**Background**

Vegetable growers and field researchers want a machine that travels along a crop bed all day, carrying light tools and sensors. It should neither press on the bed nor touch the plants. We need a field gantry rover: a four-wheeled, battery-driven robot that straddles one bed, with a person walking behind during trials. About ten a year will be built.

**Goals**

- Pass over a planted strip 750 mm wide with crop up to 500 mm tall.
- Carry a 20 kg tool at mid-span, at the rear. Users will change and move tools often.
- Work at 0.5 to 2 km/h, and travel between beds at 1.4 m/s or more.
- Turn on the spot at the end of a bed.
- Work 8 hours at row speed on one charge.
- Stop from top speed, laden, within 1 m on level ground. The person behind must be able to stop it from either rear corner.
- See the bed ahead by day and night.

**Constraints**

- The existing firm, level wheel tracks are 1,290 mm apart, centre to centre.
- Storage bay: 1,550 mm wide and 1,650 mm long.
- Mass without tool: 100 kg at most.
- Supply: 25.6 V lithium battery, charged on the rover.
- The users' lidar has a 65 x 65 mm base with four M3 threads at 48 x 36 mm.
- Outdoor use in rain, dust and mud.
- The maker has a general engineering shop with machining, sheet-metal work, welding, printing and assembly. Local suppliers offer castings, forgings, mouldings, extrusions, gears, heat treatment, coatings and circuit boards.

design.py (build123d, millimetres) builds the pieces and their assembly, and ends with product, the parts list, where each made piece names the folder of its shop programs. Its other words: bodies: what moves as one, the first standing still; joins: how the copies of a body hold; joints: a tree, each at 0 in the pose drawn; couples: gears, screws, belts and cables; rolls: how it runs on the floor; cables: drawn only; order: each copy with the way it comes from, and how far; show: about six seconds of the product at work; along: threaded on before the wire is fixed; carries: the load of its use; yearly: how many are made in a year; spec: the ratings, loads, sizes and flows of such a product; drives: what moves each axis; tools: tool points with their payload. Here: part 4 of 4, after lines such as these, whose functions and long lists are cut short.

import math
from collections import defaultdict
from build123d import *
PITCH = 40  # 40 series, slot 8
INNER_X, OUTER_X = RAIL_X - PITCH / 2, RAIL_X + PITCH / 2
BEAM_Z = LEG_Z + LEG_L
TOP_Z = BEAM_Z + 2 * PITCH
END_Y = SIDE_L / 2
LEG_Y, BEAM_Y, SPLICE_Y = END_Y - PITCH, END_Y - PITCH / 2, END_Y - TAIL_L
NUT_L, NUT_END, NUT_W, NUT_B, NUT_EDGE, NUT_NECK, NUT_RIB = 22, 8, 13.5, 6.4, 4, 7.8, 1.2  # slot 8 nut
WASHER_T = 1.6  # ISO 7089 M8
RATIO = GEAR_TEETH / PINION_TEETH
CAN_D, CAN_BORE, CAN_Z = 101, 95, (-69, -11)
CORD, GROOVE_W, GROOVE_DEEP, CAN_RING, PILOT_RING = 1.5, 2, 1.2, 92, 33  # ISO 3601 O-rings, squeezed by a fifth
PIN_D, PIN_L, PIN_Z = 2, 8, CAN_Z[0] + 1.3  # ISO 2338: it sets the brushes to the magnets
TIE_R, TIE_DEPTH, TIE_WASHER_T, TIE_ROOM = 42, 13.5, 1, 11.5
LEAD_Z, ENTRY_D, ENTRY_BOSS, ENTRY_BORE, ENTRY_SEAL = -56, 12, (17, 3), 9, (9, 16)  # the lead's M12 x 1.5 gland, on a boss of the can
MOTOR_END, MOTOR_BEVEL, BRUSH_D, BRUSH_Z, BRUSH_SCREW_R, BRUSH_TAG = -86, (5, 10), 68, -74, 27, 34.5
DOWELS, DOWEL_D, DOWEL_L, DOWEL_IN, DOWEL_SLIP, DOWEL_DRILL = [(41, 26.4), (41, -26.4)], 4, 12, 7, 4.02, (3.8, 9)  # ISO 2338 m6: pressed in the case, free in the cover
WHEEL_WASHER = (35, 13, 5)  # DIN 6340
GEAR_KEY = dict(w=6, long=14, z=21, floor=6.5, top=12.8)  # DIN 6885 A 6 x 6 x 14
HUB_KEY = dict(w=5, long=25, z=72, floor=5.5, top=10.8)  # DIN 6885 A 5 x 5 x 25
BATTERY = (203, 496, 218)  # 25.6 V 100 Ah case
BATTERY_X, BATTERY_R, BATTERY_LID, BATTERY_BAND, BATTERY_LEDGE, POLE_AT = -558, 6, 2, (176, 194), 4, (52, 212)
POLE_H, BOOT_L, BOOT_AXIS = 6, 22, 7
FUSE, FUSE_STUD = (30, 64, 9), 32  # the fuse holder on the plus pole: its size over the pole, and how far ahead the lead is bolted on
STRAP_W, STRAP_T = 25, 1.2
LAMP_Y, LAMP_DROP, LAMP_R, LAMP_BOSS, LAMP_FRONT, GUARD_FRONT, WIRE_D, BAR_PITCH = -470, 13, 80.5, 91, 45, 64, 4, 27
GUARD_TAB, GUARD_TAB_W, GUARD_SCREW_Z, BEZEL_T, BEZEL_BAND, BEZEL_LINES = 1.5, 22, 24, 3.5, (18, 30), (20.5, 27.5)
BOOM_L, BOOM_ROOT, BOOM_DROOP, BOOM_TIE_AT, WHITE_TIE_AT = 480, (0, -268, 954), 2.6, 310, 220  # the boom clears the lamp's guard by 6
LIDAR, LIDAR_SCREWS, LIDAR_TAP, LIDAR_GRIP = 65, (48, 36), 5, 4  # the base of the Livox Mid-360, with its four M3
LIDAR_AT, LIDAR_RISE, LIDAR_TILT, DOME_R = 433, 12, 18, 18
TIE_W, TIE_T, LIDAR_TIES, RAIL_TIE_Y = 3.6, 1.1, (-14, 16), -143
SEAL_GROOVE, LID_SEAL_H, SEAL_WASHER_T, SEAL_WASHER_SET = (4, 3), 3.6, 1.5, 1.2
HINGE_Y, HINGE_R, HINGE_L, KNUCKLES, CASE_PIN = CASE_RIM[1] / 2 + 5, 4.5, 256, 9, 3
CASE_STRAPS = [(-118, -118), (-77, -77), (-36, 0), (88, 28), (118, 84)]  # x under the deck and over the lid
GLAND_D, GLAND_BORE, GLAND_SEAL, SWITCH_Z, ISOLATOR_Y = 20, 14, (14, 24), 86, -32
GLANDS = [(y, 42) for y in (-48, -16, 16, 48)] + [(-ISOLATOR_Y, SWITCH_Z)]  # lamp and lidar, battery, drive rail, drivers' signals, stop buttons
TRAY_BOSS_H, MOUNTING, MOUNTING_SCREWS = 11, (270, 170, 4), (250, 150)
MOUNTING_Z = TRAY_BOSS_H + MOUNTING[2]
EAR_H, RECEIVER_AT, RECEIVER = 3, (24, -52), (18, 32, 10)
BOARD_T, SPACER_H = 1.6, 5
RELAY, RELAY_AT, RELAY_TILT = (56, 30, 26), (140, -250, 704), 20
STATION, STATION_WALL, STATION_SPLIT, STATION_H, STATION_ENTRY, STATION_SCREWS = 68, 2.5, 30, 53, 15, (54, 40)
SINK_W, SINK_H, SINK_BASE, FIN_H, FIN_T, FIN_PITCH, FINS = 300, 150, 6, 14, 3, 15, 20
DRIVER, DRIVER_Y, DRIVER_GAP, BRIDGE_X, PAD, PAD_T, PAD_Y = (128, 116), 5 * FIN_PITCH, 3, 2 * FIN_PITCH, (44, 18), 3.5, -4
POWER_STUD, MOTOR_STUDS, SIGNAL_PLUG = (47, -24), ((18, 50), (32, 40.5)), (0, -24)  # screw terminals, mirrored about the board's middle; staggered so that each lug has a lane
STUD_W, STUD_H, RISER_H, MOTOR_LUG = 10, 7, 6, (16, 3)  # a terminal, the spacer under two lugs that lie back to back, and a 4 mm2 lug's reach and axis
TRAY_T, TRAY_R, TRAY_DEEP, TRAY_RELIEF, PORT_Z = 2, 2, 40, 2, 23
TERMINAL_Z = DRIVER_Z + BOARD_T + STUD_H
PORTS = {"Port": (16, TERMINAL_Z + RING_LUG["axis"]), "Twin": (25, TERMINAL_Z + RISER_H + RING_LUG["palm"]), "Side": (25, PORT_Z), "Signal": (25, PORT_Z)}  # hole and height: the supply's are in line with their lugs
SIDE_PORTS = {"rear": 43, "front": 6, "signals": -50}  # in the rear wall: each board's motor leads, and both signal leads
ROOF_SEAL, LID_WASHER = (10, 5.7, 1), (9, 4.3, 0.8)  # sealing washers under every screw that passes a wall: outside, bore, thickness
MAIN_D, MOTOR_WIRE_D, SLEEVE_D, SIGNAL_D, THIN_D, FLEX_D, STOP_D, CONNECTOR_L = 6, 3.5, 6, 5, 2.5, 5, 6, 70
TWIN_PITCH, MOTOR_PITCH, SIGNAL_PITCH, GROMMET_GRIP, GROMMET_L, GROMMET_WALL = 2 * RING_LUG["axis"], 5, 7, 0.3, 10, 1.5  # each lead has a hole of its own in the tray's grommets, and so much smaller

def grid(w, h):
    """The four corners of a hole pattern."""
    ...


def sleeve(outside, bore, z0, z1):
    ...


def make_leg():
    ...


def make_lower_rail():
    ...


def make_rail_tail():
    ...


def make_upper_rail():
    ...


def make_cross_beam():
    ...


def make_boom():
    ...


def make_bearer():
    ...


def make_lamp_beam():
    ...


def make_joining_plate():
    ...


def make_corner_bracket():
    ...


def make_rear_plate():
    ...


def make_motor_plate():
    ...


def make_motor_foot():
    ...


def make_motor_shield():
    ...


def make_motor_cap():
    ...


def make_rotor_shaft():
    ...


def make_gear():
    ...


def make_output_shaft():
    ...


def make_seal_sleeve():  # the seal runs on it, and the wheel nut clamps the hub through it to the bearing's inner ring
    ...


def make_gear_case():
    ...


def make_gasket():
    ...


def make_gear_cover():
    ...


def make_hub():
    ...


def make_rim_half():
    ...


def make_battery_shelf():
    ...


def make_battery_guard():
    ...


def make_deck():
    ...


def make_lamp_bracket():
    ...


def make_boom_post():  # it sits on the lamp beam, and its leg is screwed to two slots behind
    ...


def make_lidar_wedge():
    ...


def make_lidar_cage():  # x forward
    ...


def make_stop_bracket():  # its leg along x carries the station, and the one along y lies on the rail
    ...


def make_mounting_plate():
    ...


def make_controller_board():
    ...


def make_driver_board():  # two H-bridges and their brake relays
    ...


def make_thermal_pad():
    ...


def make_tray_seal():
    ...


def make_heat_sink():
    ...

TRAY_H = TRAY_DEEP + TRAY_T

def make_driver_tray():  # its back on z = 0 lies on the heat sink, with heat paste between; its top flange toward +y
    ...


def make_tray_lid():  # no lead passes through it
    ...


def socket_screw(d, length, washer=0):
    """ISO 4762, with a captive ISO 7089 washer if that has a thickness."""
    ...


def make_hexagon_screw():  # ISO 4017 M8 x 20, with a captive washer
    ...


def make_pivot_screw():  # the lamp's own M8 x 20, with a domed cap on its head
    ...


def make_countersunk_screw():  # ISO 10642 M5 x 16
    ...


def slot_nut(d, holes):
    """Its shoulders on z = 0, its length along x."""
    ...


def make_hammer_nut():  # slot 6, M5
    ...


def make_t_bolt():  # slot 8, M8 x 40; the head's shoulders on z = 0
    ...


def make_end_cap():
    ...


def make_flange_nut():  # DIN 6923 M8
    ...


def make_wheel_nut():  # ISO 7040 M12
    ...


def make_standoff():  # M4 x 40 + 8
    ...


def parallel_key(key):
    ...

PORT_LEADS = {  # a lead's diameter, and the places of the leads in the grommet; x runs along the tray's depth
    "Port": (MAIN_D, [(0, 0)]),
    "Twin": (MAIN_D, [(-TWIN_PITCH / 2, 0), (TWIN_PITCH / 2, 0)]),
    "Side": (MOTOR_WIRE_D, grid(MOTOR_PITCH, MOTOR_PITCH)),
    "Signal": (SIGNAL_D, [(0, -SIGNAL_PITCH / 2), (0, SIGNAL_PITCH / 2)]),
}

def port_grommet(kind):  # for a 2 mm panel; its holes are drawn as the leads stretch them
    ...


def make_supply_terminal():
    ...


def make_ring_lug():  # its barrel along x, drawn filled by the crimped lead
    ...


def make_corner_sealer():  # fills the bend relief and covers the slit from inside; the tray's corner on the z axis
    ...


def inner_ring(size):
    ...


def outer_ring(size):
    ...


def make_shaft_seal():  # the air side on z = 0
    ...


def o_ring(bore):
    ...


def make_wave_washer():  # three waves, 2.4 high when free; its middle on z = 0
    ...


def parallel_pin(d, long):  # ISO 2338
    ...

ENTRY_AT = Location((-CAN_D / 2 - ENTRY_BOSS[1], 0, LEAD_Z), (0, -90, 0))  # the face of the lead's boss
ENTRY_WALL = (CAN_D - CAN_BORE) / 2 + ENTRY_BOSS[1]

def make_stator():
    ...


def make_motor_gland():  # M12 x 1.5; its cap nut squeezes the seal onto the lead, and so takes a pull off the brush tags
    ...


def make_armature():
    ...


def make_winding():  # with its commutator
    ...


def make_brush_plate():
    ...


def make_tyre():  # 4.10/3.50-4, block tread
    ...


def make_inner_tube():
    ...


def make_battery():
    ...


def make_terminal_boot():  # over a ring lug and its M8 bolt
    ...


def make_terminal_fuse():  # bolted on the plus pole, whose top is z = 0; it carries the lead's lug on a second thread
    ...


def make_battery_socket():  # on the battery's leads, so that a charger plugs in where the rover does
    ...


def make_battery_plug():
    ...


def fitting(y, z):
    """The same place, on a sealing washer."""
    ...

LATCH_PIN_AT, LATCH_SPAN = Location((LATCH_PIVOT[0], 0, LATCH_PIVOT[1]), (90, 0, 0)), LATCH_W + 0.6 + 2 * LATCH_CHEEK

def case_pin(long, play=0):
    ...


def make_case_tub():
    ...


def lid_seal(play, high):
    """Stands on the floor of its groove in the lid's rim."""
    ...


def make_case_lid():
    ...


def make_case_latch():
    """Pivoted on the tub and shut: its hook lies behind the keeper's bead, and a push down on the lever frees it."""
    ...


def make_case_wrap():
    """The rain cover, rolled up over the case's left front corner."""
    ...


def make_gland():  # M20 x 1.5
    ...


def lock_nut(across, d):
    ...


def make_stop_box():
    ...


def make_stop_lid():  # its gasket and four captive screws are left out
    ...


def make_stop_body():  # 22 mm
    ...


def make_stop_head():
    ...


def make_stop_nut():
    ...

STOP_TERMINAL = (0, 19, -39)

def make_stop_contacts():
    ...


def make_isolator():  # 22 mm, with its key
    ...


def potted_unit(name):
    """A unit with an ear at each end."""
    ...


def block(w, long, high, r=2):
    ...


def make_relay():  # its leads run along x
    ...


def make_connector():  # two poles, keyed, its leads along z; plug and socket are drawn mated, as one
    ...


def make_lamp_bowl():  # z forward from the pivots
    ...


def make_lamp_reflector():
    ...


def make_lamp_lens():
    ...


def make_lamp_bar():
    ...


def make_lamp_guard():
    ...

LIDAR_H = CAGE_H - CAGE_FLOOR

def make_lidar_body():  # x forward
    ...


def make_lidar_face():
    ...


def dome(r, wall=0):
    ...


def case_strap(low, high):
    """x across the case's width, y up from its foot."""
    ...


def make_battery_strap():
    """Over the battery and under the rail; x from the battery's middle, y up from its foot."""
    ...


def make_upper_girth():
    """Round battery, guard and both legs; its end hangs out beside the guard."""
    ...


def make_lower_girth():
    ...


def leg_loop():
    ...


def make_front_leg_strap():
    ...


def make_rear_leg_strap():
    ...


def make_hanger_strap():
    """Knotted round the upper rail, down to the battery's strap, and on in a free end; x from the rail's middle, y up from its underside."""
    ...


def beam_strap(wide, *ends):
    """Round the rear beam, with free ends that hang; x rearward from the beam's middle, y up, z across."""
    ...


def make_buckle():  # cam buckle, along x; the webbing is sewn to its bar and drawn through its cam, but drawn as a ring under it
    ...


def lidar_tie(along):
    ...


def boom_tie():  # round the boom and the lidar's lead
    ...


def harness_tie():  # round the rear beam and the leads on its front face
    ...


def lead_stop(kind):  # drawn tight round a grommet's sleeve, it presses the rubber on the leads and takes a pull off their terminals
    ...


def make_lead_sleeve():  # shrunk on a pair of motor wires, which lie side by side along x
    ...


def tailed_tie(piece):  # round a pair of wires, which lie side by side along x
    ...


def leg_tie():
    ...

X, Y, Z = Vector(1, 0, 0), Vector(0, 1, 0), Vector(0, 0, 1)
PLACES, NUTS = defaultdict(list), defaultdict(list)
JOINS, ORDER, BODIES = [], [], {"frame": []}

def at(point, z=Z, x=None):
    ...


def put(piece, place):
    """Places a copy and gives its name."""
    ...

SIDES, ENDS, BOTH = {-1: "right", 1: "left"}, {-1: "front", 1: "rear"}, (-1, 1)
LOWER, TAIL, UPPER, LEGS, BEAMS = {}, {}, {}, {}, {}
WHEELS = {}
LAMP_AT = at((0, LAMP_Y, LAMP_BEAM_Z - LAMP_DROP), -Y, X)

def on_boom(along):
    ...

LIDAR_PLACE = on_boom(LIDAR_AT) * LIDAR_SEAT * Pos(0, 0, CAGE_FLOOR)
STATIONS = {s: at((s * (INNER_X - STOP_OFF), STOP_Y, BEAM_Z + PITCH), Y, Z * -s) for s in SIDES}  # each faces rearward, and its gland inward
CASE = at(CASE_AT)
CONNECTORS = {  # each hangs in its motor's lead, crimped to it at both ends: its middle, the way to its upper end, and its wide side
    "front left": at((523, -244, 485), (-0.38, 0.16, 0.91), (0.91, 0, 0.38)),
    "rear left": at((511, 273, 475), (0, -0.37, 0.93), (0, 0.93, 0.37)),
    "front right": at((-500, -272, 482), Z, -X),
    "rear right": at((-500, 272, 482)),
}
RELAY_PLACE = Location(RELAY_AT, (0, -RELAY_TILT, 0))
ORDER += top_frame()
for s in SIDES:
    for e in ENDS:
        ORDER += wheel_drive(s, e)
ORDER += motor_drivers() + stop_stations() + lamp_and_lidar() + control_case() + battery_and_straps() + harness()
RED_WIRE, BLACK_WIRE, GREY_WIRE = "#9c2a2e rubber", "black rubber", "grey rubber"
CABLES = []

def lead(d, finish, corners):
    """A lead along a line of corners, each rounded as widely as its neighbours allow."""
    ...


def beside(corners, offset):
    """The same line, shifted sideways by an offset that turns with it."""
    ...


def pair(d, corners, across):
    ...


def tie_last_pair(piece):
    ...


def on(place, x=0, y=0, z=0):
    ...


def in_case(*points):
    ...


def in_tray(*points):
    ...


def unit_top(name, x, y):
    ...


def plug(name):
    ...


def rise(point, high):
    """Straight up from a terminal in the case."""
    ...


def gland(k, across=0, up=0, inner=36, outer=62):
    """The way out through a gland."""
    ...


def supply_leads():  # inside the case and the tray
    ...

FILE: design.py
def control_leads():  # inside the case
    for a, b, high in ((unit_top("Fuse block", -17, 10), unit_top("Converter 12 V", 24, -20), 70), (unit_top("Fuse block", -17, -16), unit_top("Converter 5 V", 8, 14), 58),
                       (unit_top("Fuse block", -17, -24), plug("supply"), 76), (unit_top("Converter 5 V", -6, -14), unit_top("Computer", 43, -26), 64),
                       (unit_top("Converter 12 V", -24, -20), unit_top("Computer", 43, 12), 66), (plug("computer"), unit_top("Computer", 43, 24), 72),
                       (plug("receiver"), (*RECEIVER_AT, MOUNTING_Z + RECEIVER[2]), 80), (plug("coil"), (*unit_top("Contactor", -14, 0)[:2], MOUNTING_Z + 42), 86)):
        lead(THIN_D, GREY_WIRE, rise(a, high) + rise(b, high)[::-1])
    for s, name in ENDS.items():  # eleven cores to each driver board
        shift, header, lane = -s * (SIGNAL_D + 0.4) / 2, s * DRIVER_Y + SIGNAL_PLUG[0], SIDE_PORTS["signals"] + s * SIGNAL_PITCH / 2
        across = beside([*gland(3, inner=30), (470, 50, 830), (484, 110, 715), *in_tray(*[(SINK_W / 2 + off, SIDE_PORTS["signals"], PORT_Z) for off in (56, 0)])], Y * shift)
        inside = [(SINK_W / 2 - GROMMET_L, lane, PORT_Z), (SINK_W / 2 - 16, lane, PORT_Z), (header + 32, lane, TRAY_H - 8), (header, SIGNAL_PLUG[1], TRAY_H - 8), (header, SIGNAL_PLUG[1], TERMINAL_Z)]
        if s < 0:  # over the supply's leads
            inside.insert(2, (DRIVER_Y, lane, TRAY_H - 8))
        lead(SIGNAL_D, BLACK_WIRE, [*rise(plug(name), 118 - shift), *in_case((92, 74 + shift, 118 - shift), (92, 74 + shift, 47)), *across[:-2], *in_tray((SINK_W / 2 + 56, lane, PORT_Z), *inside)])


def stop_leads():  # two cores to each station, over the top and along the rear beam's slot
    x, y, z = plug("stop")
    in_slot_y, slot_z = END_Y - 7, TOP_Z - PITCH / 2
    for s, station in STATIONS.items():
        shift, over = s * (STOP_D + 0.4) / 2, 176 + 6 * s
        lead(STOP_D, BLACK_WIRE, [*rise((x, y - shift, z), 134), *in_case((-40, y - shift, 134), (98, GLANDS[4][0] - shift, 134)), *gland(4, -shift, inner=56, outer=56 + shift), (286 + shift, 10 + shift, 950), (over, 170, 884),
                                  (over, END_Y + 26, TOP_Z + 10), (over + 26 * s, END_Y + 26, slot_z), (over + 44 * s, in_slot_y, slot_z), (s * 410, in_slot_y, slot_z), (s * 420, END_Y + 60, slot_z - 4),
                                  *[on(station, 0, off, STATION_ENTRY) for off in (STATION / 2 + 70, STOP_TERMINAL[1] - 6)]])


def lamp_and_lidar_leads():
    relay = lambda x, y=0, z=0: on(RELAY_PLACE, x, y, z)
    end, over_fuses = RELAY[0] / 2, lambda y: in_case((20, y, 64), (92, y, 64))
    pair(THIN_D, [*rise(unit_top("Converter 12 V", -24, 0), 92), *over_fuses(-44), *gland(0, 3.5, inner=30), (280, -222, 790), (264, -230, 708), (236, -230, 708), (232, -232, 792), (204, -240, 792), relay(end + 30, 0, 4), relay(end, 0, 4)], Y)
    tie_last_pair("Lamp lead tie")
    lead(THIN_D, BLACK_WIRE, [*rise(plug("lamp"), 108), *over_fuses(-48), *gland(0, -1, 4.4, inner=30, outer=52), (272, -200, 760), (264, -200, 672), (200, -228, 722), (204, -240, 650), (180, -240, 650), relay(end + 22, 0, -6), relay(end, 0, -6)])
    lead(FLEX_D, BLACK_WIRE, [relay(-end), relay(-end - 34), (50, -300, 738), (-12, -378, 748), on(LAMP_AT, z=-86), on(LAMP_AT, z=-52)])
    on_top = lambda along: on(on_boom(along), z=FLEX_D / 2 + 0.3)
    lead(FLEX_D, BLACK_WIRE, [*rise(unit_top("Computer", 43, -8), 84), *over_fuses(-53), *gland(0, -3, -1.5, inner=30, outer=76), (290, -282, 916), (110, -282, 966), (26, -262, 972), on_top(44), on_top(BOOM_TIE_AT + 20),
                              on(LIDAR_PLACE, -LIDAR / 2 - 27, 0, LIDAR_H / 2), on(LIDAR_PLACE, -LIDAR / 2, 0, LIDAR_H / 2)])


LEAD_SLEEVE = [Vector(501, -253, 694), Vector(511.5, -274, 659)]  # the straight of the front left pair that carries it


def motor_leads():
    in_rail, in_beam, rear_face = INNER_X + 6, -END_Y + PITCH - 6, END_Y - PITCH - STRAP_T - MOTOR_WIRE_D - 0.3  # the front pairs lie in the profiles' slots
    low, high = BEAM_Z + PITCH / 2, TOP_Z - PITCH / 2
    runs = {  # from the tray to the connector, and on to the motor
        "rear left": ([(549.5, 200, 736), (575, 236, 660), (575, 352, 650), (528, 352, 632), (512, 326, 606), (511, 282, 548)], [(507, 300, 405), (502, 325, 366), (509, 352, 338), (509, 350, 235)]),
        "rear right": ([(544.5, 170, 736), (500, 215, 742), (440, rear_face, 802), (-405, rear_face, 802), (-460, 252, 802), (-517, 251, 790), (-517, 251, 650), (-500, 254, 580)], [(-503, 285, 350), (-502, 345, 240)]),
        "front right": ([(549.5, 100, 699), (505, 124, 770), (505, 80, high), (in_rail, 20, high), (in_rail, -190, high), (470, -240, high), (430, -275, low), (380, in_beam, low), (-370, in_beam, low),
                         (-430, -254, low), (-517, -251, low), (-517, -251, 650), (-500, -254, 580)], [(-513, -264, 370), (-514.5, -263, 275), (-514.5, -215, 238), (-505, -196, 205)]),
        "front left": ([(544.5, 76, 699), (510, 92, 760), (510, 60, low), (in_rail, 10, low), (in_rail, -130, low), (440, -215, low), (436, -248, 764), (498, -247, 704), *LEAD_SLEEVE, (516, -283, 644), (512, -250, 580)],
                       [(538, -251, 366), (508, -222, 305), (505, -196, 245)]),
    }
    over_relays, top, lug_z = TRAY_H - 8.5, SIDE_PORTS["rear"], TERMINAL_Z + MOTOR_LUG[1]
    bundles = {"rear": [(SINK_W / 2 - GROMMET_L, top, PORT_Z)], "front": [(8, top, over_relays), (16, top, over_relays), (56, SIDE_PORTS["front"], over_relays), (112, SIDE_PORTS["front"], over_relays),
                                                                         *[(SINK_W / 2 - GROMMET_L - off, SIDE_PORTS["front"], PORT_Z) for off in (6, 0)]]}  # the middle of each board's four wires, in the tray
    for k, (name, (upper, lower)) in enumerate(runs.items()):
        end, bridge, connector, motor = name.split()[0], 2 * (k % 2) - 1, CONNECTORS[name], WHEELS[name]["motor"]
        bundle, lane = in_tray(*bundles[end], (SINK_W / 2 + 4, SIDE_PORTS[end], PORT_Z)), -bridge * MOTOR_PITCH / 2
        outside = [bundle[-1] + Vector(lane, 6, 0), *map(Vector, upper), on(connector, z=CONNECTOR_L / 2 + 26), on(connector, z=CONNECTOR_L / 2)]
        wires = {s: beside(outside, Z * (s * (MOTOR_WIRE_D + 0.2) / 2)) for s in BOTH}
        if name == "front left":
            (a, b), n = LEAD_SLEEVE, outside.index(LEAD_SLEEVE[0])
            ORDER.append({"put": [put("Lead sleeve", at((a + b) / 2, b - a, wires[1][n] - wires[-1][n]))], "in_place": "threaded"})
        for finish, s, (across, y) in zip((RED_WIRE, BLACK_WIRE), (1, -1), MOTOR_STUDS):  # each lies straight in its lug, and then climbs to its place in the bundle
            x, (first, _, z) = WHEELS[name]["end"] * DRIVER_Y + bridge * across, bundles[end][0]
            start = in_tray(*[(x + off, y, lug_z) for off in (0, MOTOR_LUG[0], MOTOR_LUG[0] + 5)], (min(x + MOTOR_LUG[0] + 28, first - 4), top + s * MOTOR_PITCH / 2, z + lane))
            lead(MOTOR_WIRE_D, finish, [*start, *beside(bundle, Vector(lane, 0, s * MOTOR_PITCH / 2)), *wires[s][1:]])
        if name == "front left":
            tie_last_pair("Motor lead tie")
        lead(SLEEVE_D, BLACK_WIRE, [on(connector, z=-CONNECTOR_L / 2), on(connector, z=-CONNECTOR_L / 2 - 20), *lower, *[on(motor * ENTRY_AT, z=off) for off in (43, 21)], on(motor, -BRUSH_TAG, 0, LEAD_Z)])


def gland_seal(k):
    """A rubber insert with a hole for each lead that passes."""
    plane, (low, high) = Plane(CASE * fitting(*GLANDS[k])), GLAND_SEAL
    with BuildPart() as seal:
        with BuildSketch(Plane.XY.offset(low)):
            Circle(GLAND_BORE / 2)
            for cable in CABLES:
                points = [plane.to_local_coords(Vector(point)) for _, point, _ in cable["through"]]
                for a, b in zip(points, points[1:]):
                    if (a.Z - low) * (b.Z - low) < 0:
                        crossing = a + (b - a) * ((low - a.Z) / (b.Z - a.Z))
                        if math.hypot(crossing.X, crossing.Y) < GLAND_BORE / 2:
                            with Locations((crossing.X, crossing.Y)):
                                Circle(cable["d"] / 2, mode=Mode.SUBTRACT)
        extrude(amount=high - low)
    return seal.part


BEND_MOST = {MAIN_D: 260, MOTOR_WIRE_D: 60, FLEX_D: 50}
supply_leads()
control_leads()
stop_leads()
lamp_and_lidar_leads()
motor_leads()


def placed(piece, shape):
    return [place * shape for place in PLACES[piece]]


if __name__ == "__main__":
    assembly = Compound(children=[
        *placed("Leg", make_leg()),  # Leg
        *placed("Lower rail", make_lower_rail()),  # Lower rail
        *placed("Rail tail", make_rail_tail()),  # Rail tail
        *placed("Upper rail", make_upper_rail()),  # Upper rail
        *placed("Cross beam", make_cross_beam()),  # Cross beam
        *placed("Lamp beam", make_lamp_beam()),  # Lamp beam
        *placed("Boom", make_boom()),  # Boom
        *placed("Bearer", make_bearer()),  # Bearer
        *placed("Joining plate", make_joining_plate()),  # Joining plate
        *placed("Corner bracket", make_corner_bracket()),  # Corner bracket
        *placed("Rear plate", make_rear_plate()),  # Rear plate
        *placed("Motor plate", make_motor_plate()),  # Motor plate
        *placed("Motor foot", make_motor_foot()),  # Motor foot
        *placed("Motor shield", make_motor_shield()),  # Motor shield
        *placed("Motor cap", make_motor_cap()),  # Motor cap
        *placed("Rotor shaft", make_rotor_shaft()),  # Rotor shaft
        *placed("Gear", make_gear()),  # Gear
        *placed("Output shaft", make_output_shaft()),  # Output shaft
        *placed("Seal sleeve", make_seal_sleeve()),  # Seal sleeve
        *placed("Gear case", make_gear_case()),  # Gear case
        *placed("Gear cover", make_gear_cover()),  # Gear cover
        *placed("Gasket", make_gasket()),  # Gasket
        *placed("Hub", make_hub()),  # Hub
        *placed("Rim half", make_rim_half()),  # Rim half
        *placed("Battery shelf", make_battery_shelf()),  # Battery shelf
        *placed("Battery guard", make_battery_guard()),  # Battery guard
        *placed("Deck", make_deck()),  # Deck
        *placed("Lamp bracket", make_lamp_bracket()),  # Lamp bracket
        *placed("Boom post", make_boom_post()),  # Boom post
        *placed("Lidar wedge", make_lidar_wedge()),  # Lidar wedge
        *placed("Lidar cage", make_lidar_cage()),  # Lidar cage
        *placed("Stop bracket", make_stop_bracket()),  # Stop bracket
        *placed("Mounting plate", make_mounting_plate()),  # Mounting plate
        *placed("Controller board", make_controller_board()),  # Controller board
        *placed("Driver board", make_driver_board()),  # Driver board
        *placed("Thermal pad", make_thermal_pad()),  # Thermal pad
        *placed("Tray seal", make_tray_seal()),  # Tray seal
        *placed("Heat sink", make_heat_sink()),  # Heat sink
        *placed("Driver tray", make_driver_tray()),  # Driver tray
        *placed("Tray lid", make_tray_lid()),  # Tray lid
        *placed("Slot screw", socket_screw(8, 20, WASHER_T)),  # Slot screw
        *placed("Screw M3x6", socket_screw(3, 6)),  # Screw M3x6
        *placed("Screw M3x8", socket_screw(3, 8)),  # Screw M3x8
        *placed("Screw M3x10", socket_screw(3, 10)),  # Screw M3x10
        *placed("Screw M3x12", socket_screw(3, 12)),  # Screw M3x12
        *placed("Washer M3", sleeve(7, 3.2, 0, 0.5)),  # Washer M3
        *placed("Edge screw", socket_screw(3, 6)),  # Edge screw
        *placed("Screw M4x8", socket_screw(4, 8)),  # Screw M4x8
        *placed("Screw M5x8", socket_screw(5, 8)),  # Screw M5x8
        *placed("Screw M5x12", socket_screw(5, 12)),  # Screw M5x12
        *placed("Screw M5x16", socket_screw(5, 16)),  # Screw M5x16
        *placed("Screw M5x25", socket_screw(5, 25)),  # Screw M5x25
        *placed("Screw M5x30", socket_screw(5, 30)),  # Screw M5x30
        *placed("Screw M5x70", socket_screw(5, 70)),  # Screw M5x70
        *placed("Mount screw", make_hexagon_screw()),  # Mount screw
        *placed("Wheel screw", socket_screw(8, 16, WASHER_T)),  # Wheel screw
        *placed("Post screw", socket_screw(5, 20, 1)),  # Post screw
        *placed("Lug screw M5x8", socket_screw(5, 8, 1)),  # Lug screw M5x8
        *placed("Lug screw M5x10", socket_screw(5, 10, 1)),  # Lug screw M5x10
        *placed("Lug screw M5x16", socket_screw(5, 16, 1)),  # Lug screw M5x16
        *placed("Shelf screw", make_countersunk_screw()),  # Shelf screw
        *placed("Slot nut", slot_nut(8, (0,))),  # Slot nut
        *placed("Double slot nut", slot_nut(8, (-PITCH / 2, PITCH / 2))),  # Double slot nut
        *placed("Slot nut M5", slot_nut(5, (0,))),  # Slot nut M5
        *placed("Hammer nut", make_hammer_nut()),  # Hammer nut
        *placed("T-bolt", make_t_bolt()),  # T-bolt
        *placed("Flange nut", make_flange_nut()),  # Flange nut
        *placed("End cap", make_end_cap()),  # End cap
        *placed("Wheel washer", sleeve(*WHEEL_WASHER[:2], 0, WHEEL_WASHER[2])),  # Wheel washer
        *placed("Wheel nut", make_wheel_nut()),  # Wheel nut
        *placed("Standoff", make_standoff()),  # Standoff
        *placed("Spacer 3", sleeve(6, 3.2, 0, DRIVER_GAP)),  # Spacer 3
        *placed("Spacer 5", sleeve(6, 3.2, 0, SPACER_H)),  # Spacer 5
        *placed("Gear key", parallel_key(GEAR_KEY)),  # Gear key
        *placed("Hub key", parallel_key(HUB_KEY)),  # Hub key
        *placed("Bearing 6000 inner", inner_ring("6000")),  # Bearing 6000 inner
        *placed("Bearing 6000 outer", outer_ring("6000")),  # Bearing 6000 outer
        *placed("Bearing 6001 inner", inner_ring("6001")),  # Bearing 6001 inner
        *placed("Bearing 6001 outer", outer_ring("6001")),  # Bearing 6001 outer
        *placed("Bearing 6002 inner", inner_ring("6002")),  # Bearing 6002 inner
        *placed("Bearing 6002 outer", outer_ring("6002")),  # Bearing 6002 outer

        *placed("Bearing 6004 inner", inner_ring("6004")),  # Bearing 6004 inner
        *placed("Bearing 6004 outer", outer_ring("6004")),  # Bearing 6004 outer
        *placed("Shaft seal", make_shaft_seal()),  # Shaft seal
        *placed("Can ring", o_ring(CAN_RING)),  # Can ring
        *placed("Pilot ring", o_ring(PILOT_RING)),  # Pilot ring
        *placed("Sealing washer", sleeve(10, 5.3, 0, TIE_WASHER_T)),  # Sealing washer
        *placed("Bonded seal", sleeve(*ROOF_SEAL[:2], 0, ROOF_SEAL[2])),  # Bonded seal
        *placed("Lid washer", sleeve(*LID_WASHER[:2], 0, LID_WASHER[2])),  # Lid washer
        *placed("Wave washer", make_wave_washer()),  # Wave washer
        *placed("Clocking pin", parallel_pin(PIN_D, PIN_L)),  # Clocking pin
        *placed("Dowel", parallel_pin(DOWEL_D, DOWEL_L)),  # Dowel
        *placed("Stator", make_stator()),  # Stator
        *placed("Armature", make_armature()),  # Armature
        *placed("Winding", make_winding()),  # Winding
        *placed("Brush plate", make_brush_plate()),  # Brush plate
        *placed("Motor gland", make_motor_gland()),  # Motor gland
        *placed("Motor gland seal", sleeve(ENTRY_BORE, SLEEVE_D, *ENTRY_SEAL)),  # Motor gland seal
        *placed("Motor gland washer", sleeve(15, ENTRY_D, 0, SEAL_WASHER_T)),  # Motor gland washer
        *placed("Tyre", make_tyre()),  # Tyre
        *placed("Inner tube", make_inner_tube()),  # Inner tube
        *placed("Battery", make_battery()),  # Battery
        *placed("Red boot", make_terminal_boot()),  # Red boot
        *placed("Black boot", make_terminal_boot()),  # Black boot
        *placed("Terminal fuse", make_terminal_fuse()),  # Terminal fuse
        *placed("Battery socket", make_battery_socket()),  # Battery socket
        *placed("Battery plug", make_battery_plug()),  # Battery plug
        *placed("Case tub", make_case_tub()),  # Case tub
        *placed("Case lid", make_case_lid()),  # Case lid
        *placed("Right latch", make_case_latch()),  # Right latch
        *placed("Left latch", make_case_latch()),  # Left latch
        *placed("Latch pin", case_pin(LATCH_SPAN)),  # Latch pin
        *placed("Hinge pin", case_pin(HINGE_L)),  # Hinge pin
        *placed("Lid seal", lid_seal(0.6, LID_SEAL_H)),  # Lid seal
        *placed("Gland seal A", gland_seal(0)),  # Gland seal A
        *placed("Gland seal B", gland_seal(1)),  # Gland seal B
        *placed("Gland seal C", gland_seal(2)),  # Gland seal C
        *placed("Gland seal D", gland_seal(3)),  # Gland seal D
        *placed("Gland seal E", gland_seal(4)),  # Gland seal E
        *placed("Stop gland seal", sleeve(GLAND_BORE, STOP_D, *GLAND_SEAL)),  # Stop gland seal
        *placed("Case wrap", make_case_wrap()),  # Case wrap
        *placed("Gland", make_gland()),  # Gland
        *placed("Gland nut", lock_nut(26, GLAND_D)),  # Gland nut
        *placed("Gland washer", sleeve(24, GLAND_D, 0, SEAL_WASHER_T)),  # Gland washer
        *placed("Panel seal", sleeve(29, 22, 0, SEAL_WASHER_T)),  # Panel seal
        *placed("Stop box", make_stop_box()),  # Stop box
        *placed("Stop lid", make_stop_lid()),  # Stop lid
        *placed("Stop button", make_stop_body()),  # Stop button
        *placed("Stop head", make_stop_head()),  # Stop head
        *placed("Stop nut", make_stop_nut()),  # Stop nut
        *placed("Stop contacts", make_stop_contacts()),  # Stop contacts
        *placed("Isolator", make_isolator()),  # Isolator
        *placed("Panel nut", lock_nut(27, 22)),  # Panel nut
        *placed("Computer", potted_unit("Computer")),  # Computer
        *placed("Converter 12 V", potted_unit("Converter 12 V")),  # Converter 12 V
        *placed("Converter 5 V", potted_unit("Converter 5 V")),  # Converter 5 V
        *placed("Contactor", potted_unit("Contactor")),  # Contactor
        *placed("Fuse block", potted_unit("Fuse block")),  # Fuse block
        *placed("Receiver", block(*RECEIVER)),  # Receiver
        *placed("Lamp bowl", make_lamp_bowl()),  # Lamp bowl
        *placed("Lamp reflector", make_lamp_reflector()),  # Lamp reflector
        *placed("Lamp bar", make_lamp_bar()),  # Lamp bar
        *placed("Lamp lens", make_lamp_lens()),  # Lamp lens
        *placed("Lamp guard", make_lamp_guard()),  # Lamp guard
        *placed("Pivot screw", make_pivot_screw()),  # Pivot screw
        *placed("Lidar body", make_lidar_body()),  # Lidar body
        *placed("Lidar face", make_lidar_face()),  # Lidar face
        *placed("Lidar dome", dome(DOME_R)),  # Lidar dome
        *placed("Lidar cover", dome(DOME_R + 3, 1.5)),  # Lidar cover
        *placed("Rear lidar tie", lidar_tie(LIDAR_TIES[0])),  # Rear lidar tie
        *placed("Front lidar tie", lidar_tie(LIDAR_TIES[1])),  # Front lidar tie
        *placed("Boom tie", boom_tie()),  # Boom tie
        *placed("White boom tie", boom_tie()),  # White boom tie
        *placed("Leg tie", leg_tie()),  # Leg tie
        *placed("Rail tie", leg_tie()),  # Rail tie
        *placed("Case strap A", case_strap(*CASE_STRAPS[0])),  # Case strap A
        *placed("Case strap B", case_strap(*CASE_STRAPS[1])),  # Case strap B
        *placed("Case strap C", case_strap(*CASE_STRAPS[2])),  # Case strap C
        *placed("Case strap D", case_strap(*CASE_STRAPS[3])),  # Case strap D
        *placed("Case strap E", case_strap(*CASE_STRAPS[4])),  # Case strap E
        *placed("Battery strap", make_battery_strap()),  # Battery strap
        *placed("Upper girth", make_upper_girth()),  # Upper girth
        *placed("Lower girth", make_lower_girth()),  # Lower girth
        *placed("Hanger strap", make_hanger_strap()),  # Hanger strap
        *placed("Front leg strap", make_front_leg_strap()),  # Front leg strap
        *placed("Rear leg strap", make_rear_leg_strap()),  # Rear leg strap
        *placed("Leg strap", leg_loop()),  # Leg strap
        *placed("Beam strap", beam_strap(STRAP_W, [(4, 0), (2, -50), (-3, -86), (-5, -118)])),  # Beam strap
        *placed("Beam loop", beam_strap(STRAP_W)),  # Beam loop
        *placed("Black strap", beam_strap(46, [(0, 0), (6, -60), (10, -110), (0, -170), (-10, -228)], [(0, -10), (-8, -46), (-20, -84), (-30, -112)])),  # Black strap
        *placed("Buckle", make_buckle()),  # Buckle
        *placed("Supply terminal", make_supply_terminal()),  # Supply terminal
        *placed("Lug riser", sleeve(STUD_W, 5.3, 0, RISER_H)),  # Lug riser
        *placed("Ring lug", make_ring_lug()),  # Ring lug
        *placed("Port grommet", port_grommet("Port")),  # Port grommet
        *placed("Twin grommet", port_grommet("Twin")),  # Twin grommet
        *placed("Side grommet", port_grommet("Side")),  # Side grommet
        *placed("Signal grommet", port_grommet("Signal")),  # Signal grommet
        *placed("Lead stop", lead_stop("Port")),  # Lead stop
        *placed("Twin stop", lead_stop("Twin")),  # Twin stop
        *placed("Bundle stop", lead_stop("Side")),  # Bundle stop
        *placed("Signal stop", lead_stop("Signal")),  # Signal stop
        *placed("Harness tie", harness_tie()),  # Harness tie
        *placed("Lamp lead tie", tailed_tie("Lamp lead tie")),  # Lamp lead tie
        *placed("Motor lead tie", tailed_tie("Motor lead tie")),  # Motor lead tie
        *placed("Connector", make_connector()),  # Connector
        *placed("Lead sleeve", make_lead_sleeve()),  # Lead sleeve
        *placed("Lamp relay", make_relay()),  # Lamp relay
        *placed("Corner sealer", make_corner_sealer()),  # Corner sealer
    ])


def made(piece, material, finish, **more):
    return {"folder": piece.lower().replace(" ", "_"), "material": material, "finish": finish, **more}


def bought(name, material, finish, grams, **more):
    return {"bought": name, "material": material, "finish": finish, "grams": grams, **more}


def steel(name, grams, **more):
    return bought(name + ", zinc-plated steel", "mild steel", "zinc steel", grams, **more)


def washer_screw(kind, standard, d, length, washer, grams):
    return bought(f"{kind} M{d} x {length}, {standard}, with captive washer and locking patch, A2", "stainless steel", "stainless steel", grams, threads=[thread(d, (0, 0), 0, washer - length, male=True)])


def grommet(kind):
    d, leads = PORT_LEADS[kind]
    return bought(f"sleeve grommet for a {PORTS[kind][0]} mm hole in a 2 mm panel, IP67, pierced {len(leads)} x {d - GROMMET_GRIP:g}", "rubber EPDM", "black rubber", 5, flexible=True)


def webbing(grams):
    return bought(LASHING, "fabric", "#ff8a4a rubber", grams)


def tie(finish):
    return bought("cable tie 3.6 x 300, nylon, 180 N", "PA6", finish, 1.2, flexible=True)


def terminal(finish):
    return bought("battery terminal: ring lug for 10 mm2, M8 bolt and insulating boot", "brass", finish, 30, threads=[thread(8, (0, 0), 0, -12, male=True)])


def thread(d, point, z0, z1, male=False):
    return {"male": male, "d": d, "pitch": {3: 0.5, 4: 0.7, 5: 0.8, 8: 1.25}.get(d, 1.5), "from": [*point, z0], "to": [*point, z1]}


def tapped(d, points, z0, z1):
    return [thread(d, point, z0, z1) for point in points]


def side_holes(d, x, depth, y, z):
    """Tapped from both sides."""
    return [thread(d, (0, 0), 0, 0) | {"from": [s * x, y, z], "to": [s * (x - depth), y, z]} for s in BOTH]


EXTRUDED, BILLET, SHEET, PLATE_STEEL, GEAR_STEEL = "aluminium 6063-T6", "aluminium 6061-T6", "aluminium 5052-H32", "structural steel S355", "case-hardening steel 16MnCr5"
SILVER, BLACK, BLACK_PAINT, CASE_BLACK = "aluminium", "black plastic", "#1e1e1e paint", "#303030 plastic"
MOTOR = "brushed DC motor set 24 V 350 W 3000 rpm 19 A, 101 mm: magnet can, wound armature and brush plate"
TYRE = "pneumatic tyre 4.10/3.50-4, block tread, with inner tube, 135 kg"
PACK = "LiFePO4 battery 25.6 V 100 Ah with thermistor and protection board, 100 A, 200 A for 5 s"
BATTERY_PLUG = "battery plug and socket, 2 poles, keyed, 80 A on 10 mm2"
HARD_CASE = "hard case 340 x 230 x 170 with gasket and latches"
GLAND = "cable gland M20 x 1.5 with multi-hole seal, nylon, IP68"
MOTOR_GLAND = "cable gland M12 x 1.5 with strain relief for leads of 3 to 6.5, nickel-plated brass, IP68"
STOP = "emergency stop station 68 x 68, IP65, 40 mm head, twist release, 1 NC"
LASHING = "lashing strap with cam buckle, 25 mm polyester webbing"
LAMP = "LED headlamp 12 V 30 W with amber light bar and wire guard"
SCANNER = "dome lidar 360 degrees, 12 V 6.5 W, four M3 in its base"
MOTOR_TORQUE, MOTOR_PEAK, GEAR_YIELD, TOP_RPM = 1.1, 2.7, 0.97, 110  # N m at 19 A and at the drivers' 45 A limit; the controller's speed limit
ROW = 1200

product = {
    "name": "Field gantry rover",
    "yearly": 10,
    "pieces": {
        "Leg": made("Leg", EXTRUDED, SILVER),
        "Lower rail": made("Lower rail", EXTRUDED, SILVER),
        "Rail tail": made("Rail tail", EXTRUDED, SILVER),
        "Upper rail": made("Upper rail", EXTRUDED, SILVER),
        "Cross beam": made("Cross beam", EXTRUDED, SILVER),
        "Lamp beam": made("Lamp beam", EXTRUDED, SILVER),
        "Boom": made("Boom", EXTRUDED, SILVER),
        "Bearer": made("Bearer", EXTRUDED, SILVER),
        "Joining plate": made("Joining plate", BILLET, SILVER),
        "Corner bracket": made("Corner bracket", "aluminium A356", "aluminium"),
        "Rear plate": made("Rear plate", SHEET, BLACK_PAINT),
        "Motor plate": made("Motor plate", PLATE_STEEL, BLACK_PAINT),
        "Motor foot": made("Motor foot", PLATE_STEEL, BLACK_PAINT),
        "Motor shield": made("Motor shield", BILLET, "aluminium"),
        "Motor cap": made("Motor cap", BILLET, "aluminium"),
        "Rotor shaft": made("Rotor shaft", GEAR_STEEL, "steel"),
        "Gear": made("Gear", GEAR_STEEL, "steel"),
        "Output shaft": made("Output shaft", "alloy steel 42CrMo4", "steel"),
        "Seal sleeve": made("Seal sleeve", "stainless steel 420", "stainless steel"),
        "Gear case": made("Gear case", BILLET, "aluminium"),
        "Gear cover": made("Gear cover", BILLET, "aluminium"),
        "Gasket": made("Gasket", "rubber NBR", "black rubber"),
        "Hub": made("Hub", "steel C45", "zinc steel"),
        "Rim half": made("Rim half", "steel DC01", "#dcdcdc paint"),
        "Battery shelf": made("Battery shelf", SHEET, "aluminium"),
        "Battery guard": made("Battery guard", SHEET, "aluminium"),
        "Deck": made("Deck", SHEET, "aluminium"),
        "Lamp bracket": made("Lamp bracket", SHEET, "#74777b paint"),
        "Boom post": made("Boom post", "ASA", BLACK),
        "Lidar wedge": made("Lidar wedge", "ASA", "#ff7a2e plastic"),
        "Lidar cage": made("Lidar cage", "PETG", "clear"),
        "Stop bracket": made("Stop bracket", SHEET, "aluminium"),
        "Mounting plate": made("Mounting plate", SHEET, "aluminium"),
        "Controller board": made("Controller board", "FR4", "green plastic"),
        "Driver board": made("Driver board", "FR4", "green plastic"),
        "Thermal pad": made("Thermal pad", "silicone", "grey rubber"),
        "Tray seal": made("Tray seal", "foam", "black rubber"),
        "Heat sink": made("Heat sink", EXTRUDED, "#121212 anodised"),
        "Driver tray": made("Driver tray", SHEET, BLACK_PAINT),
        "Tray lid": made("Tray lid", SHEET, BLACK_PAINT),
        "Slot screw": washer_screw("socket cap screw", "ISO 4762", 8, 20, WASHER_T, 15.2),
        "Screw M3x6": {"bought": "ISO4762 M3x6"},
        "Screw M3x8": {"bought": "ISO4762 M3x8"},
        "Screw M3x10": {"bought": "ISO4762 M3x10"},
        "Screw M3x12": {"bought": "ISO4762 M3x12"},
        "Washer M3": {"bought": "ISO7089 M3"},
        "Edge screw": {"bought": "ISO4762 M3x6", "finish": "stainless steel"},
        "Screw M4x8": {"bought": "ISO4762 M4x8"},
        "Screw M5x8": {"bought": "ISO4762 M5x8"},
        "Screw M5x12": {"bought": "ISO4762 M5x12"},
        "Screw M5x16": {"bought": "ISO4762 M5x16"},
        "Screw M5x25": {"bought": "ISO4762 M5x25"},
        "Screw M5x30": {"bought": "ISO4762 M5x30"},
        "Screw M5x70": {"bought": "ISO4762 M5x70"},
        "Mount screw": washer_screw("hexagon screw", "ISO 4017", 8, 20, WASHER_T, 15.6),
        "Wheel screw": washer_screw("socket cap screw", "ISO 4762", 8, 16, WASHER_T, 13.9),
        "Post screw": washer_screw("socket cap screw", "ISO 4762", 5, 20, 1, 4.5),
        "Lug screw M5x8": washer_screw("socket cap screw", "ISO 4762", 5, 8, 1, 3.1),
        "Lug screw M5x10": washer_screw("socket cap screw", "ISO 4762", 5, 10, 1, 3.3),
        "Lug screw M5x16": washer_screw("socket cap screw", "ISO 4762", 5, 16, 1, 4),
        "Shelf screw": {"bought": "ISO10642 M5x16"},
        "Slot nut": steel("T-slot nut for profile, slot 8, M8, slide-in", 12, threads=tapped(8, [(0, 0)], NUT_RIB, -NUT_B)),
        "Double slot nut": steel("double T-slot nut for profile, slot 8, 2 x M8 at 40, slide-in", 31, threads=tapped(8, [(-PITCH / 2, 0), (PITCH / 2, 0)], NUT_RIB, -NUT_B)),
        "Slot nut M5": steel("T-slot nut for profile, slot 8, M5, slide-in", 14, threads=tapped(5, [(0, 0)], NUT_RIB, -NUT_B)),
        "Hammer nut": steel("hammer nut for profile 20, slot 6, M5", 1, threads=tapped(5, [(0, 0)], 1.3, -3.1)),
        "T-bolt": steel("T-head bolt for profile, slot 8, M8 x 40, class 8.8", 19, threads=[thread(8, (0, 0), 5, 40, male=True)]),
        "Flange nut": steel("serrated flange nut M8, class 8, DIN 6923", 7.5, threads=tapped(8, [(0, 0)], 0, 8)),
        "End cap": bought("end cap for profile 40 x 80, slot 8, with two ribbed pegs", "PA6-GF30", "#4c4c4f plastic", 11),
        "Wheel washer": steel("hardened clamping washer 13 x 35 x 5, DIN 6340", 33),
        "Wheel nut": {"bought": "ISO7040 M12"},
        "Standoff": bought("male-female hexagon standoff M4 x 40 + 8, 7 across flats, brass", "brass", "brass", 14.4, threads=[thread(4, (0, 0), -1.05, -8, male=True), thread(4, (0, 0), TRAY_DEEP, TRAY_DEEP - 8)]),
        "Spacer 3": bought("round spacer M3 x 3, bore 3.2, outside 6, nylon", "PA6", "white plastic", 0.1),
        "Spacer 5": bought("round spacer M3 x 5, bore 3.2, outside 6, nylon", "PA6", "white plastic", 0.1),
        "Gear key": bought("parallel key DIN6885 A 6 x 6 x 14, steel C45", "steel C45", "steel", 3.6),
        "Hub key": bought("parallel key DIN6885 A 5 x 5 x 25, steel C45", "steel C45", "steel", 4.7),
        "Bearing 6000 inner": {"bought": "BEARING 6000"},
        "Bearing 6000 outer": {"bought": "BEARING 6000"},
        "Bearing 6001 inner": {"bought": "BEARING 6001"},
        "Bearing 6001 outer": {"bought": "BEARING 6001"},
        "Bearing 6002 inner": {"bought": "BEARING 6002"},
        "Bearing 6002 outer": {"bought": "BEARING 6002"},
        "Bearing 6004 inner": {"bought": "BEARING 6004"},
        "Bearing 6004 outer": {"bought": "BEARING 6004"},
        "Shaft seal": bought("rotary shaft seal 28 x 38 x 7, type AS, nbr", "rubber NBR", "black rubber", 9),
        "Can ring": {"bought": "ORING 92x1.5"},
        "Pilot ring": {"bought": "ORING 33x1.5"},
        "Sealing washer": {"bought": "NYLON M5"},
        "Bonded seal": bought("bonded seal M5, 5.7 x 10 x 1, stainless steel with an NBR lip", "stainless steel", "stainless steel", 0.3),
        "Lid washer": {"bought": "NYLON M4"},
        "Wave washer": bought("wave washer for a 26 mm bearing seat, 21 x 25.5 x 0.3, 2.4 high, 45 N at 1.5", "spring steel", "blackened steel", 0.4, flexible=True),
        "Clocking pin": {"bought": "ISO2338 2x8"},
        "Dowel": {"bought": "ISO2338 4x12"},
        "Stator": bought(MOTOR, "steel", "#262626 paint", 680, threads=[thread(ENTRY_D, (0, 0), 0, 0) | {"from": list(ENTRY_AT.position), "to": [-CAN_BORE / 2, 0, LEAD_Z]}]),
        "Armature": bought(MOTOR, "electrical steel", "steel", 620),
        "Winding": bought(MOTOR, "copper", "copper", 300),
        "Brush plate": bought(MOTOR, "phenolic laminate", "brown plastic", 40),
        "Motor gland": bought(MOTOR_GLAND, "brass", "nickel", 13, threads=[thread(ENTRY_D, (0, 0), 0, -ENTRY_WALL, male=True)]),
        "Motor gland seal": bought(MOTOR_GLAND, "rubber NBR", "black rubber", 0.3),
        "Motor gland washer": bought("sealing washer for M12 glands, 12 x 15 x 1.5", "rubber NBR", "black rubber", 0.1),
        "Tyre": bought(TYRE, "rubber", "#2b2a28 rubber", 950),
        "Inner tube": bought(TYRE, "butyl rubber", "black rubber", 190),
        "Battery": bought(PACK, "ABS", "#151515 plastic", 19000, threads=tapped(8, [(s * POLE_AT[0], POLE_AT[1]) for s in BOTH], BATTERY[2] + POLE_H, BATTERY[2] + POLE_H - 14)),
        "Red boot": terminal("#a02020 plastic"),
        "Black boot": terminal(BLACK),
        "Terminal fuse": bought("battery terminal fuse 80 A 58 V, 10 kA breaking, in its holder with M8 bolt", "PA6-GF30", BLACK, 75,
                                threads=[thread(8, (0, 0), 0, -12, male=True), thread(8, (0, -FUSE_STUD), FUSE[2], FUSE[2] - 14)]),
        "Battery socket": bought(BATTERY_PLUG, "PC", "#a02020 plastic", 45),
        "Battery plug": bought(BATTERY_PLUG, "PC", "#a02020 plastic", 40),
        "Case tub": bought(HARD_CASE, "ABS", CASE_BLACK, 600, threads=tapped(4, grid(*MOUNTING_SCREWS), TRAY_BOSS_H, TRAY_BOSS_H - 8)),
        "Case lid": bought(HARD_CASE, "ABS", CASE_BLACK, 420),
        "Right latch": bought(HARD_CASE, "ABS", CASE_BLACK, 35),
        "Left latch": bought(HARD_CASE, "ABS", CASE_BLACK, 35),
        "Latch pin": bought(HARD_CASE, "stainless steel", "stainless steel", 1.6),
        "Hinge pin": bought(HARD_CASE, "stainless steel", "stainless steel", 14),
        "Lid seal": bought(HARD_CASE, "rubber EPDM", "black rubber", 12),
        "Gland seal A": bought(GLAND, "rubber NBR", "black rubber", 1),
        "Gland seal B": bought(GLAND, "rubber NBR", "black rubber", 1),
        "Gland seal C": bought(GLAND, "rubber NBR", "black rubber", 1),
        "Gland seal D": bought(GLAND, "rubber NBR", "black rubber", 1),
        "Gland seal E": bought(GLAND, "rubber NBR", "black rubber", 1),
        "Stop gland seal": bought(GLAND, "rubber NBR", "black rubber", 1.5),
        "Case wrap": bought("rain cover, coated nylon, rolled up and taped on", "fabric", "#222222 rubber", 90),
        "Gland": bought(GLAND, "PA6", BLACK, 9, threads=[thread(GLAND_D, (0, 0), 0, -10, male=True)]),
        "Gland nut": bought(GLAND, "PA6", BLACK, 2, threads=tapped(GLAND_D, [(0, 0)], 0, -5)),
        "Gland washer": bought("sealing washer for M20 glands, 20 x 24 x 1.5", "rubber NBR", "black rubber", 0.3),
        "Panel seal": bought("sealing washer for 22 mm switches, 22 x 29 x 1.5", "rubber NBR", "black rubber", 0.5),
        "Stop box": bought(STOP, "PC", "grey plastic", 45, threads=[thread(GLAND_D, (0, 0), 0, 0) | {"from": [0, STATION / 2, STATION_ENTRY], "to": [0, STATION / 2 - 8, STATION_ENTRY]}]),
        "Stop lid": bought(STOP, "PC", "yellow plastic", 35),
        "Stop button": bought(STOP, "PA6", "yellow plastic", 14, threads=[thread(22, (0, 0), -13, -0.5, male=True)]),
        "Stop head": bought(STOP, "PA6", "red plastic", 14),
        "Stop nut": bought(STOP, "PA6", "grey plastic", 4, threads=tapped(22, [(0, 0)], -8, -2)),
        "Stop contacts": bought(STOP, "PA6", "grey plastic", 17),
        "Isolator": bought("battery isolator switch 48 V 100 A, 22 mm hole", "PA6", "red plastic", 80, threads=[thread(22, (0, 0), 0, -12, male=True)]),
        "Panel nut": bought("panel nut M22 x 1.5, nylon", "PA6", BLACK, 3, threads=tapped(22, [(0, 0)], 0, -5)),
        "Computer": bought("single-board computer 5 V 10 W with inertial sensor, in a finned case", "aluminium", "dark grey paint", 230),
        "Converter 12 V": bought("DC-DC converter 24 V to 12 V 5 A, potted", "aluminium", "aluminium", 120),
        "Converter 5 V": bought("DC-DC converter 24 V to 5 V 3 A, potted", "ABS", BLACK, 35),
        "Contactor": bought("DC contactor 100 A, coil 24 V 4 W", "PA6-GF30", BLACK, 190),
        "Fuse block": bought("fuse block 32 V 100 A, with plus and minus bus and four 5 A blade fuses", "PA6-GF30", "dark grey plastic", 120),
        "Receiver": bought("radio receiver 2.4 GHz, 5 V 0.3 W, with failsafe", "ABS", BLACK, 10),
        "Lamp bowl": bought(LAMP, "steel", BLACK_PAINT, 520, threads=side_holes(8, LAMP_BOSS, 18, LAMP_DROP, 0) + side_holes(3, LAMP_R, BEZEL_T, 0, GUARD_SCREW_Z)),
        "Lamp reflector": bought(LAMP, "aluminium", "#55585c paint", 330),
        "Lamp bar": bought(LAMP, "PC", "#ffb23c plastic", 8),
        "Lamp lens": bought(LAMP, "PC", "clear", 45),
        "Lamp guard": bought(LAMP, "steel", BLACK_PAINT, 140),
        "Pivot screw": bought("hexagon screw M8 x 20 with captive washer and domed cap, class 8.8, black", "steel", BLACK_PAINT, 17, threads=[thread(8, (0, 0), 0, WASHER_T - 20, male=True)]),
        "Lidar body": bought(SCANNER, "aluminium", "aluminium", 215, threads=tapped(3, grid(*LIDAR_SCREWS), 0, LIDAR_TAP)),
        "Lidar face": bought(SCANNER, "PC", "#414f54 plastic", 2),
        "Lidar dome": bought(SCANNER, "PC", "#2c343c plastic", 40),
        "Lidar cover": bought(SCANNER, "acrylic", "clear", 8),
        "Rear lidar tie": tie("white plastic"),
        "Front lidar tie": tie("white plastic"),
        "Boom tie": tie(BLACK),
        "White boom tie": tie("white plastic"),
        "Leg tie": tie(BLACK),
        "Rail tie": tie("white plastic"),
        "Case strap A": webbing(18),
        "Case strap B": webbing(18),
        "Case strap C": webbing(18),
        "Case strap D": webbing(18),
        "Case strap E": webbing(18),
        "Battery strap": webbing(24),
        "Upper girth": webbing(42),
        "Lower girth": webbing(40),
        "Hanger strap": webbing(30),
        "Front leg strap": webbing(9),
        "Rear leg strap": webbing(9),
        "Leg strap": webbing(6),
        "Beam strap": webbing(9),
        "Beam loop": webbing(6),
        "Black strap": bought("hook-and-loop strap, 50 mm", "fabric", "#181818 rubber", 20),
        "Buckle": bought(LASHING, "zinc", "zinc steel", 30),
        "Supply terminal": bought("solder terminal M5, 10 x 10 x 7, 85 A, tinned brass", "brass", "zinc steel", 4.7, threads=tapped(5, [(0, 0)], STUD_H, 0)),
        "Lug riser": bought("round spacer M5 x 6, bore 5.3, outside 10, tinned brass", "brass", "zinc steel", 2.9),
        "Ring lug": bought("tube cable lug 10 mm2, M5, tinned copper, with insulated barrel", "copper", "zinc steel", 4),
        "Port grommet": grommet("Port"),
        "Twin grommet": grommet("Twin"),
        "Side grommet": grommet("Side"),
        "Signal grommet": grommet("Signal"),
        "Lead stop": tie(BLACK),
        "Twin stop": tie(BLACK),
        "Bundle stop": tie(BLACK),
        "Signal stop": tie(BLACK),
        "Harness tie": tie(BLACK),
        "Lamp lead tie": tie("white plastic"),
        "Motor lead tie": tie("white plastic"),
        "Connector": bought("inline plug and socket, 2 poles, 50 A, keyed and latching", "PA6", "#1f7fc4 plastic", 22),
        "Lead sleeve": bought("heat-shrink sleeve 12 mm, 34 long", "PVC", "white plastic", 1, flexible=True),
        "Lamp relay": bought("relay 30 A, coil 24 V 1.5 W, in an inline socket", "PA6", "#262626 plastic", 45),
        "Corner sealer": bought("seam sealer: MS polymer resin, gunned in after coating, that cures to a rubber", "resin", "black rubber", 1),
    },
    "bodies": BODIES,
    "joins": JOINS,
    "joints": [{"name": f"{name} {part}", "type": "hinge", "on": "frame", "moves": f"{name} {part}", "at": list(w[axis].position), "axis": [1, 0, 0]}
               for name, w in WHEELS.items() for part, axis in (("wheel", "axle"), ("rotor", "motor"))],
    "couples": [{"follows": name + " rotor", "drive": name + " wheel", "ratio": -RATIO, "between": [w["Rotor shaft"], w["Gear"]]} for name, w in WHEELS.items()],
    "drives": [{"joint": name + " wheel", "by": [w["Stator"], w["Armature"]], "rated": round(MOTOR_TORQUE * RATIO * GEAR_YIELD, 1),
                "peak": round(MOTOR_PEAK * RATIO * GEAR_YIELD, 1), "speed": 6 * TOP_RPM, "brake": False} for name, w in WHEELS.items()],
    "rolls": {"along": [0, -1, 0], "wheels": [[name + " wheel", w["Tyre"]] for name, w in WHEELS.items()]},
    "tools": [{"on": BEAMS[1, 0], "at": [0, BEAM_Y, BEAM_Z], "payload_kg": 20}],
    "carries": [{"on": [BEAMS[-1, 1], BEAMS[1, 1]], "newtons": 200}],
    # Battery rail: 25.6 V (29.2 on charge), fused at 80 A on the plus pole; 10 mm2 leads through the battery's plug and the isolator to the fuse block.
    # With that plug drawn, a charger goes into its socket. The block's 5 A fuses feed the two converters and the controller board, and its bus the contactor.
    # Drive rail: from the contactor by the sagging 10 mm2 pair to bolted lugs on the driver boards, with a 10 mm2 link for each pole between the two.
    # The four motors take 37 A from it at rated torque and top speed. At peak torque they take 97 A from rest and 143 A at top speed, which the controller allows for 5 s.
    # 12 V, 5 A, from its converter: the lamp (2.5 A) through its relay; the lidar (0.6 A), with its data, by one lead from the computer.
    # 5 V, 3 A, from its converter: the computer. The controller board makes its own 5 V, 1 A, for itself and the receiver.
    # Each motor (19 A, 45 A peak, 0.31 ohm): one H-bridge at 31 kHz and one brake relay of the front or rear driver board, a 4 mm2 pair, an inline connector and the motor's own sleeved 2.5 mm2 pair.
    # Each driver board: eleven cores from the controller (direction, pulse width and current of two bridges, the currents' zero, enable, rail voltage, and both ends of the relays' coils).
    # Stop buttons: both in series with the coils of the contactor and the four brake relays. A press, a broken lead or a lost supply switches the bridges off, cuts the drive rail and shorts each motor
    # through its relay's break contact, which stops the laden rover from top speed in 0.6 m.
    # Scooter gearmotors have no holding brake, and shorted ones let it creep at 0.5 m/s down 10 degrees: it is for level beds, and on a slope is parked across the fall line or on chocks.
    # Arming: the released buttons charge the rail through 100 ohm on each board, and the controller shuts the contactor only when the rail is up, and enables the bridges 100 ms later.
    # After a stop, a rail that stays up shows the contactor welded, and a rolling motor that gives no current shows its relay failed.
    # Above 30 V on the rail each bridge shorts its motor, so braking doesn't need the pack to take charge.
    # There are no encoders or fans: the controller works each motor's speed out from its pulse width and the current in its lead, either way, to 0.01 m/s a count, and the lidar and inertial sensor correct it.
    # A lead of several cores is drawn as one cable, and the plugs on the boards' leads and the lugs on the motors' are left out
    "cables": CABLES,
    "order": ORDER,
    "show": [{"light": True, "seconds": 0.5}, {"move": {"roll": ROW}, "seconds": 3}, {"move": {"roll": 0}, "seconds": 2.5}],
    "spec": {"grams": 89000, "volts": 25.6},
}
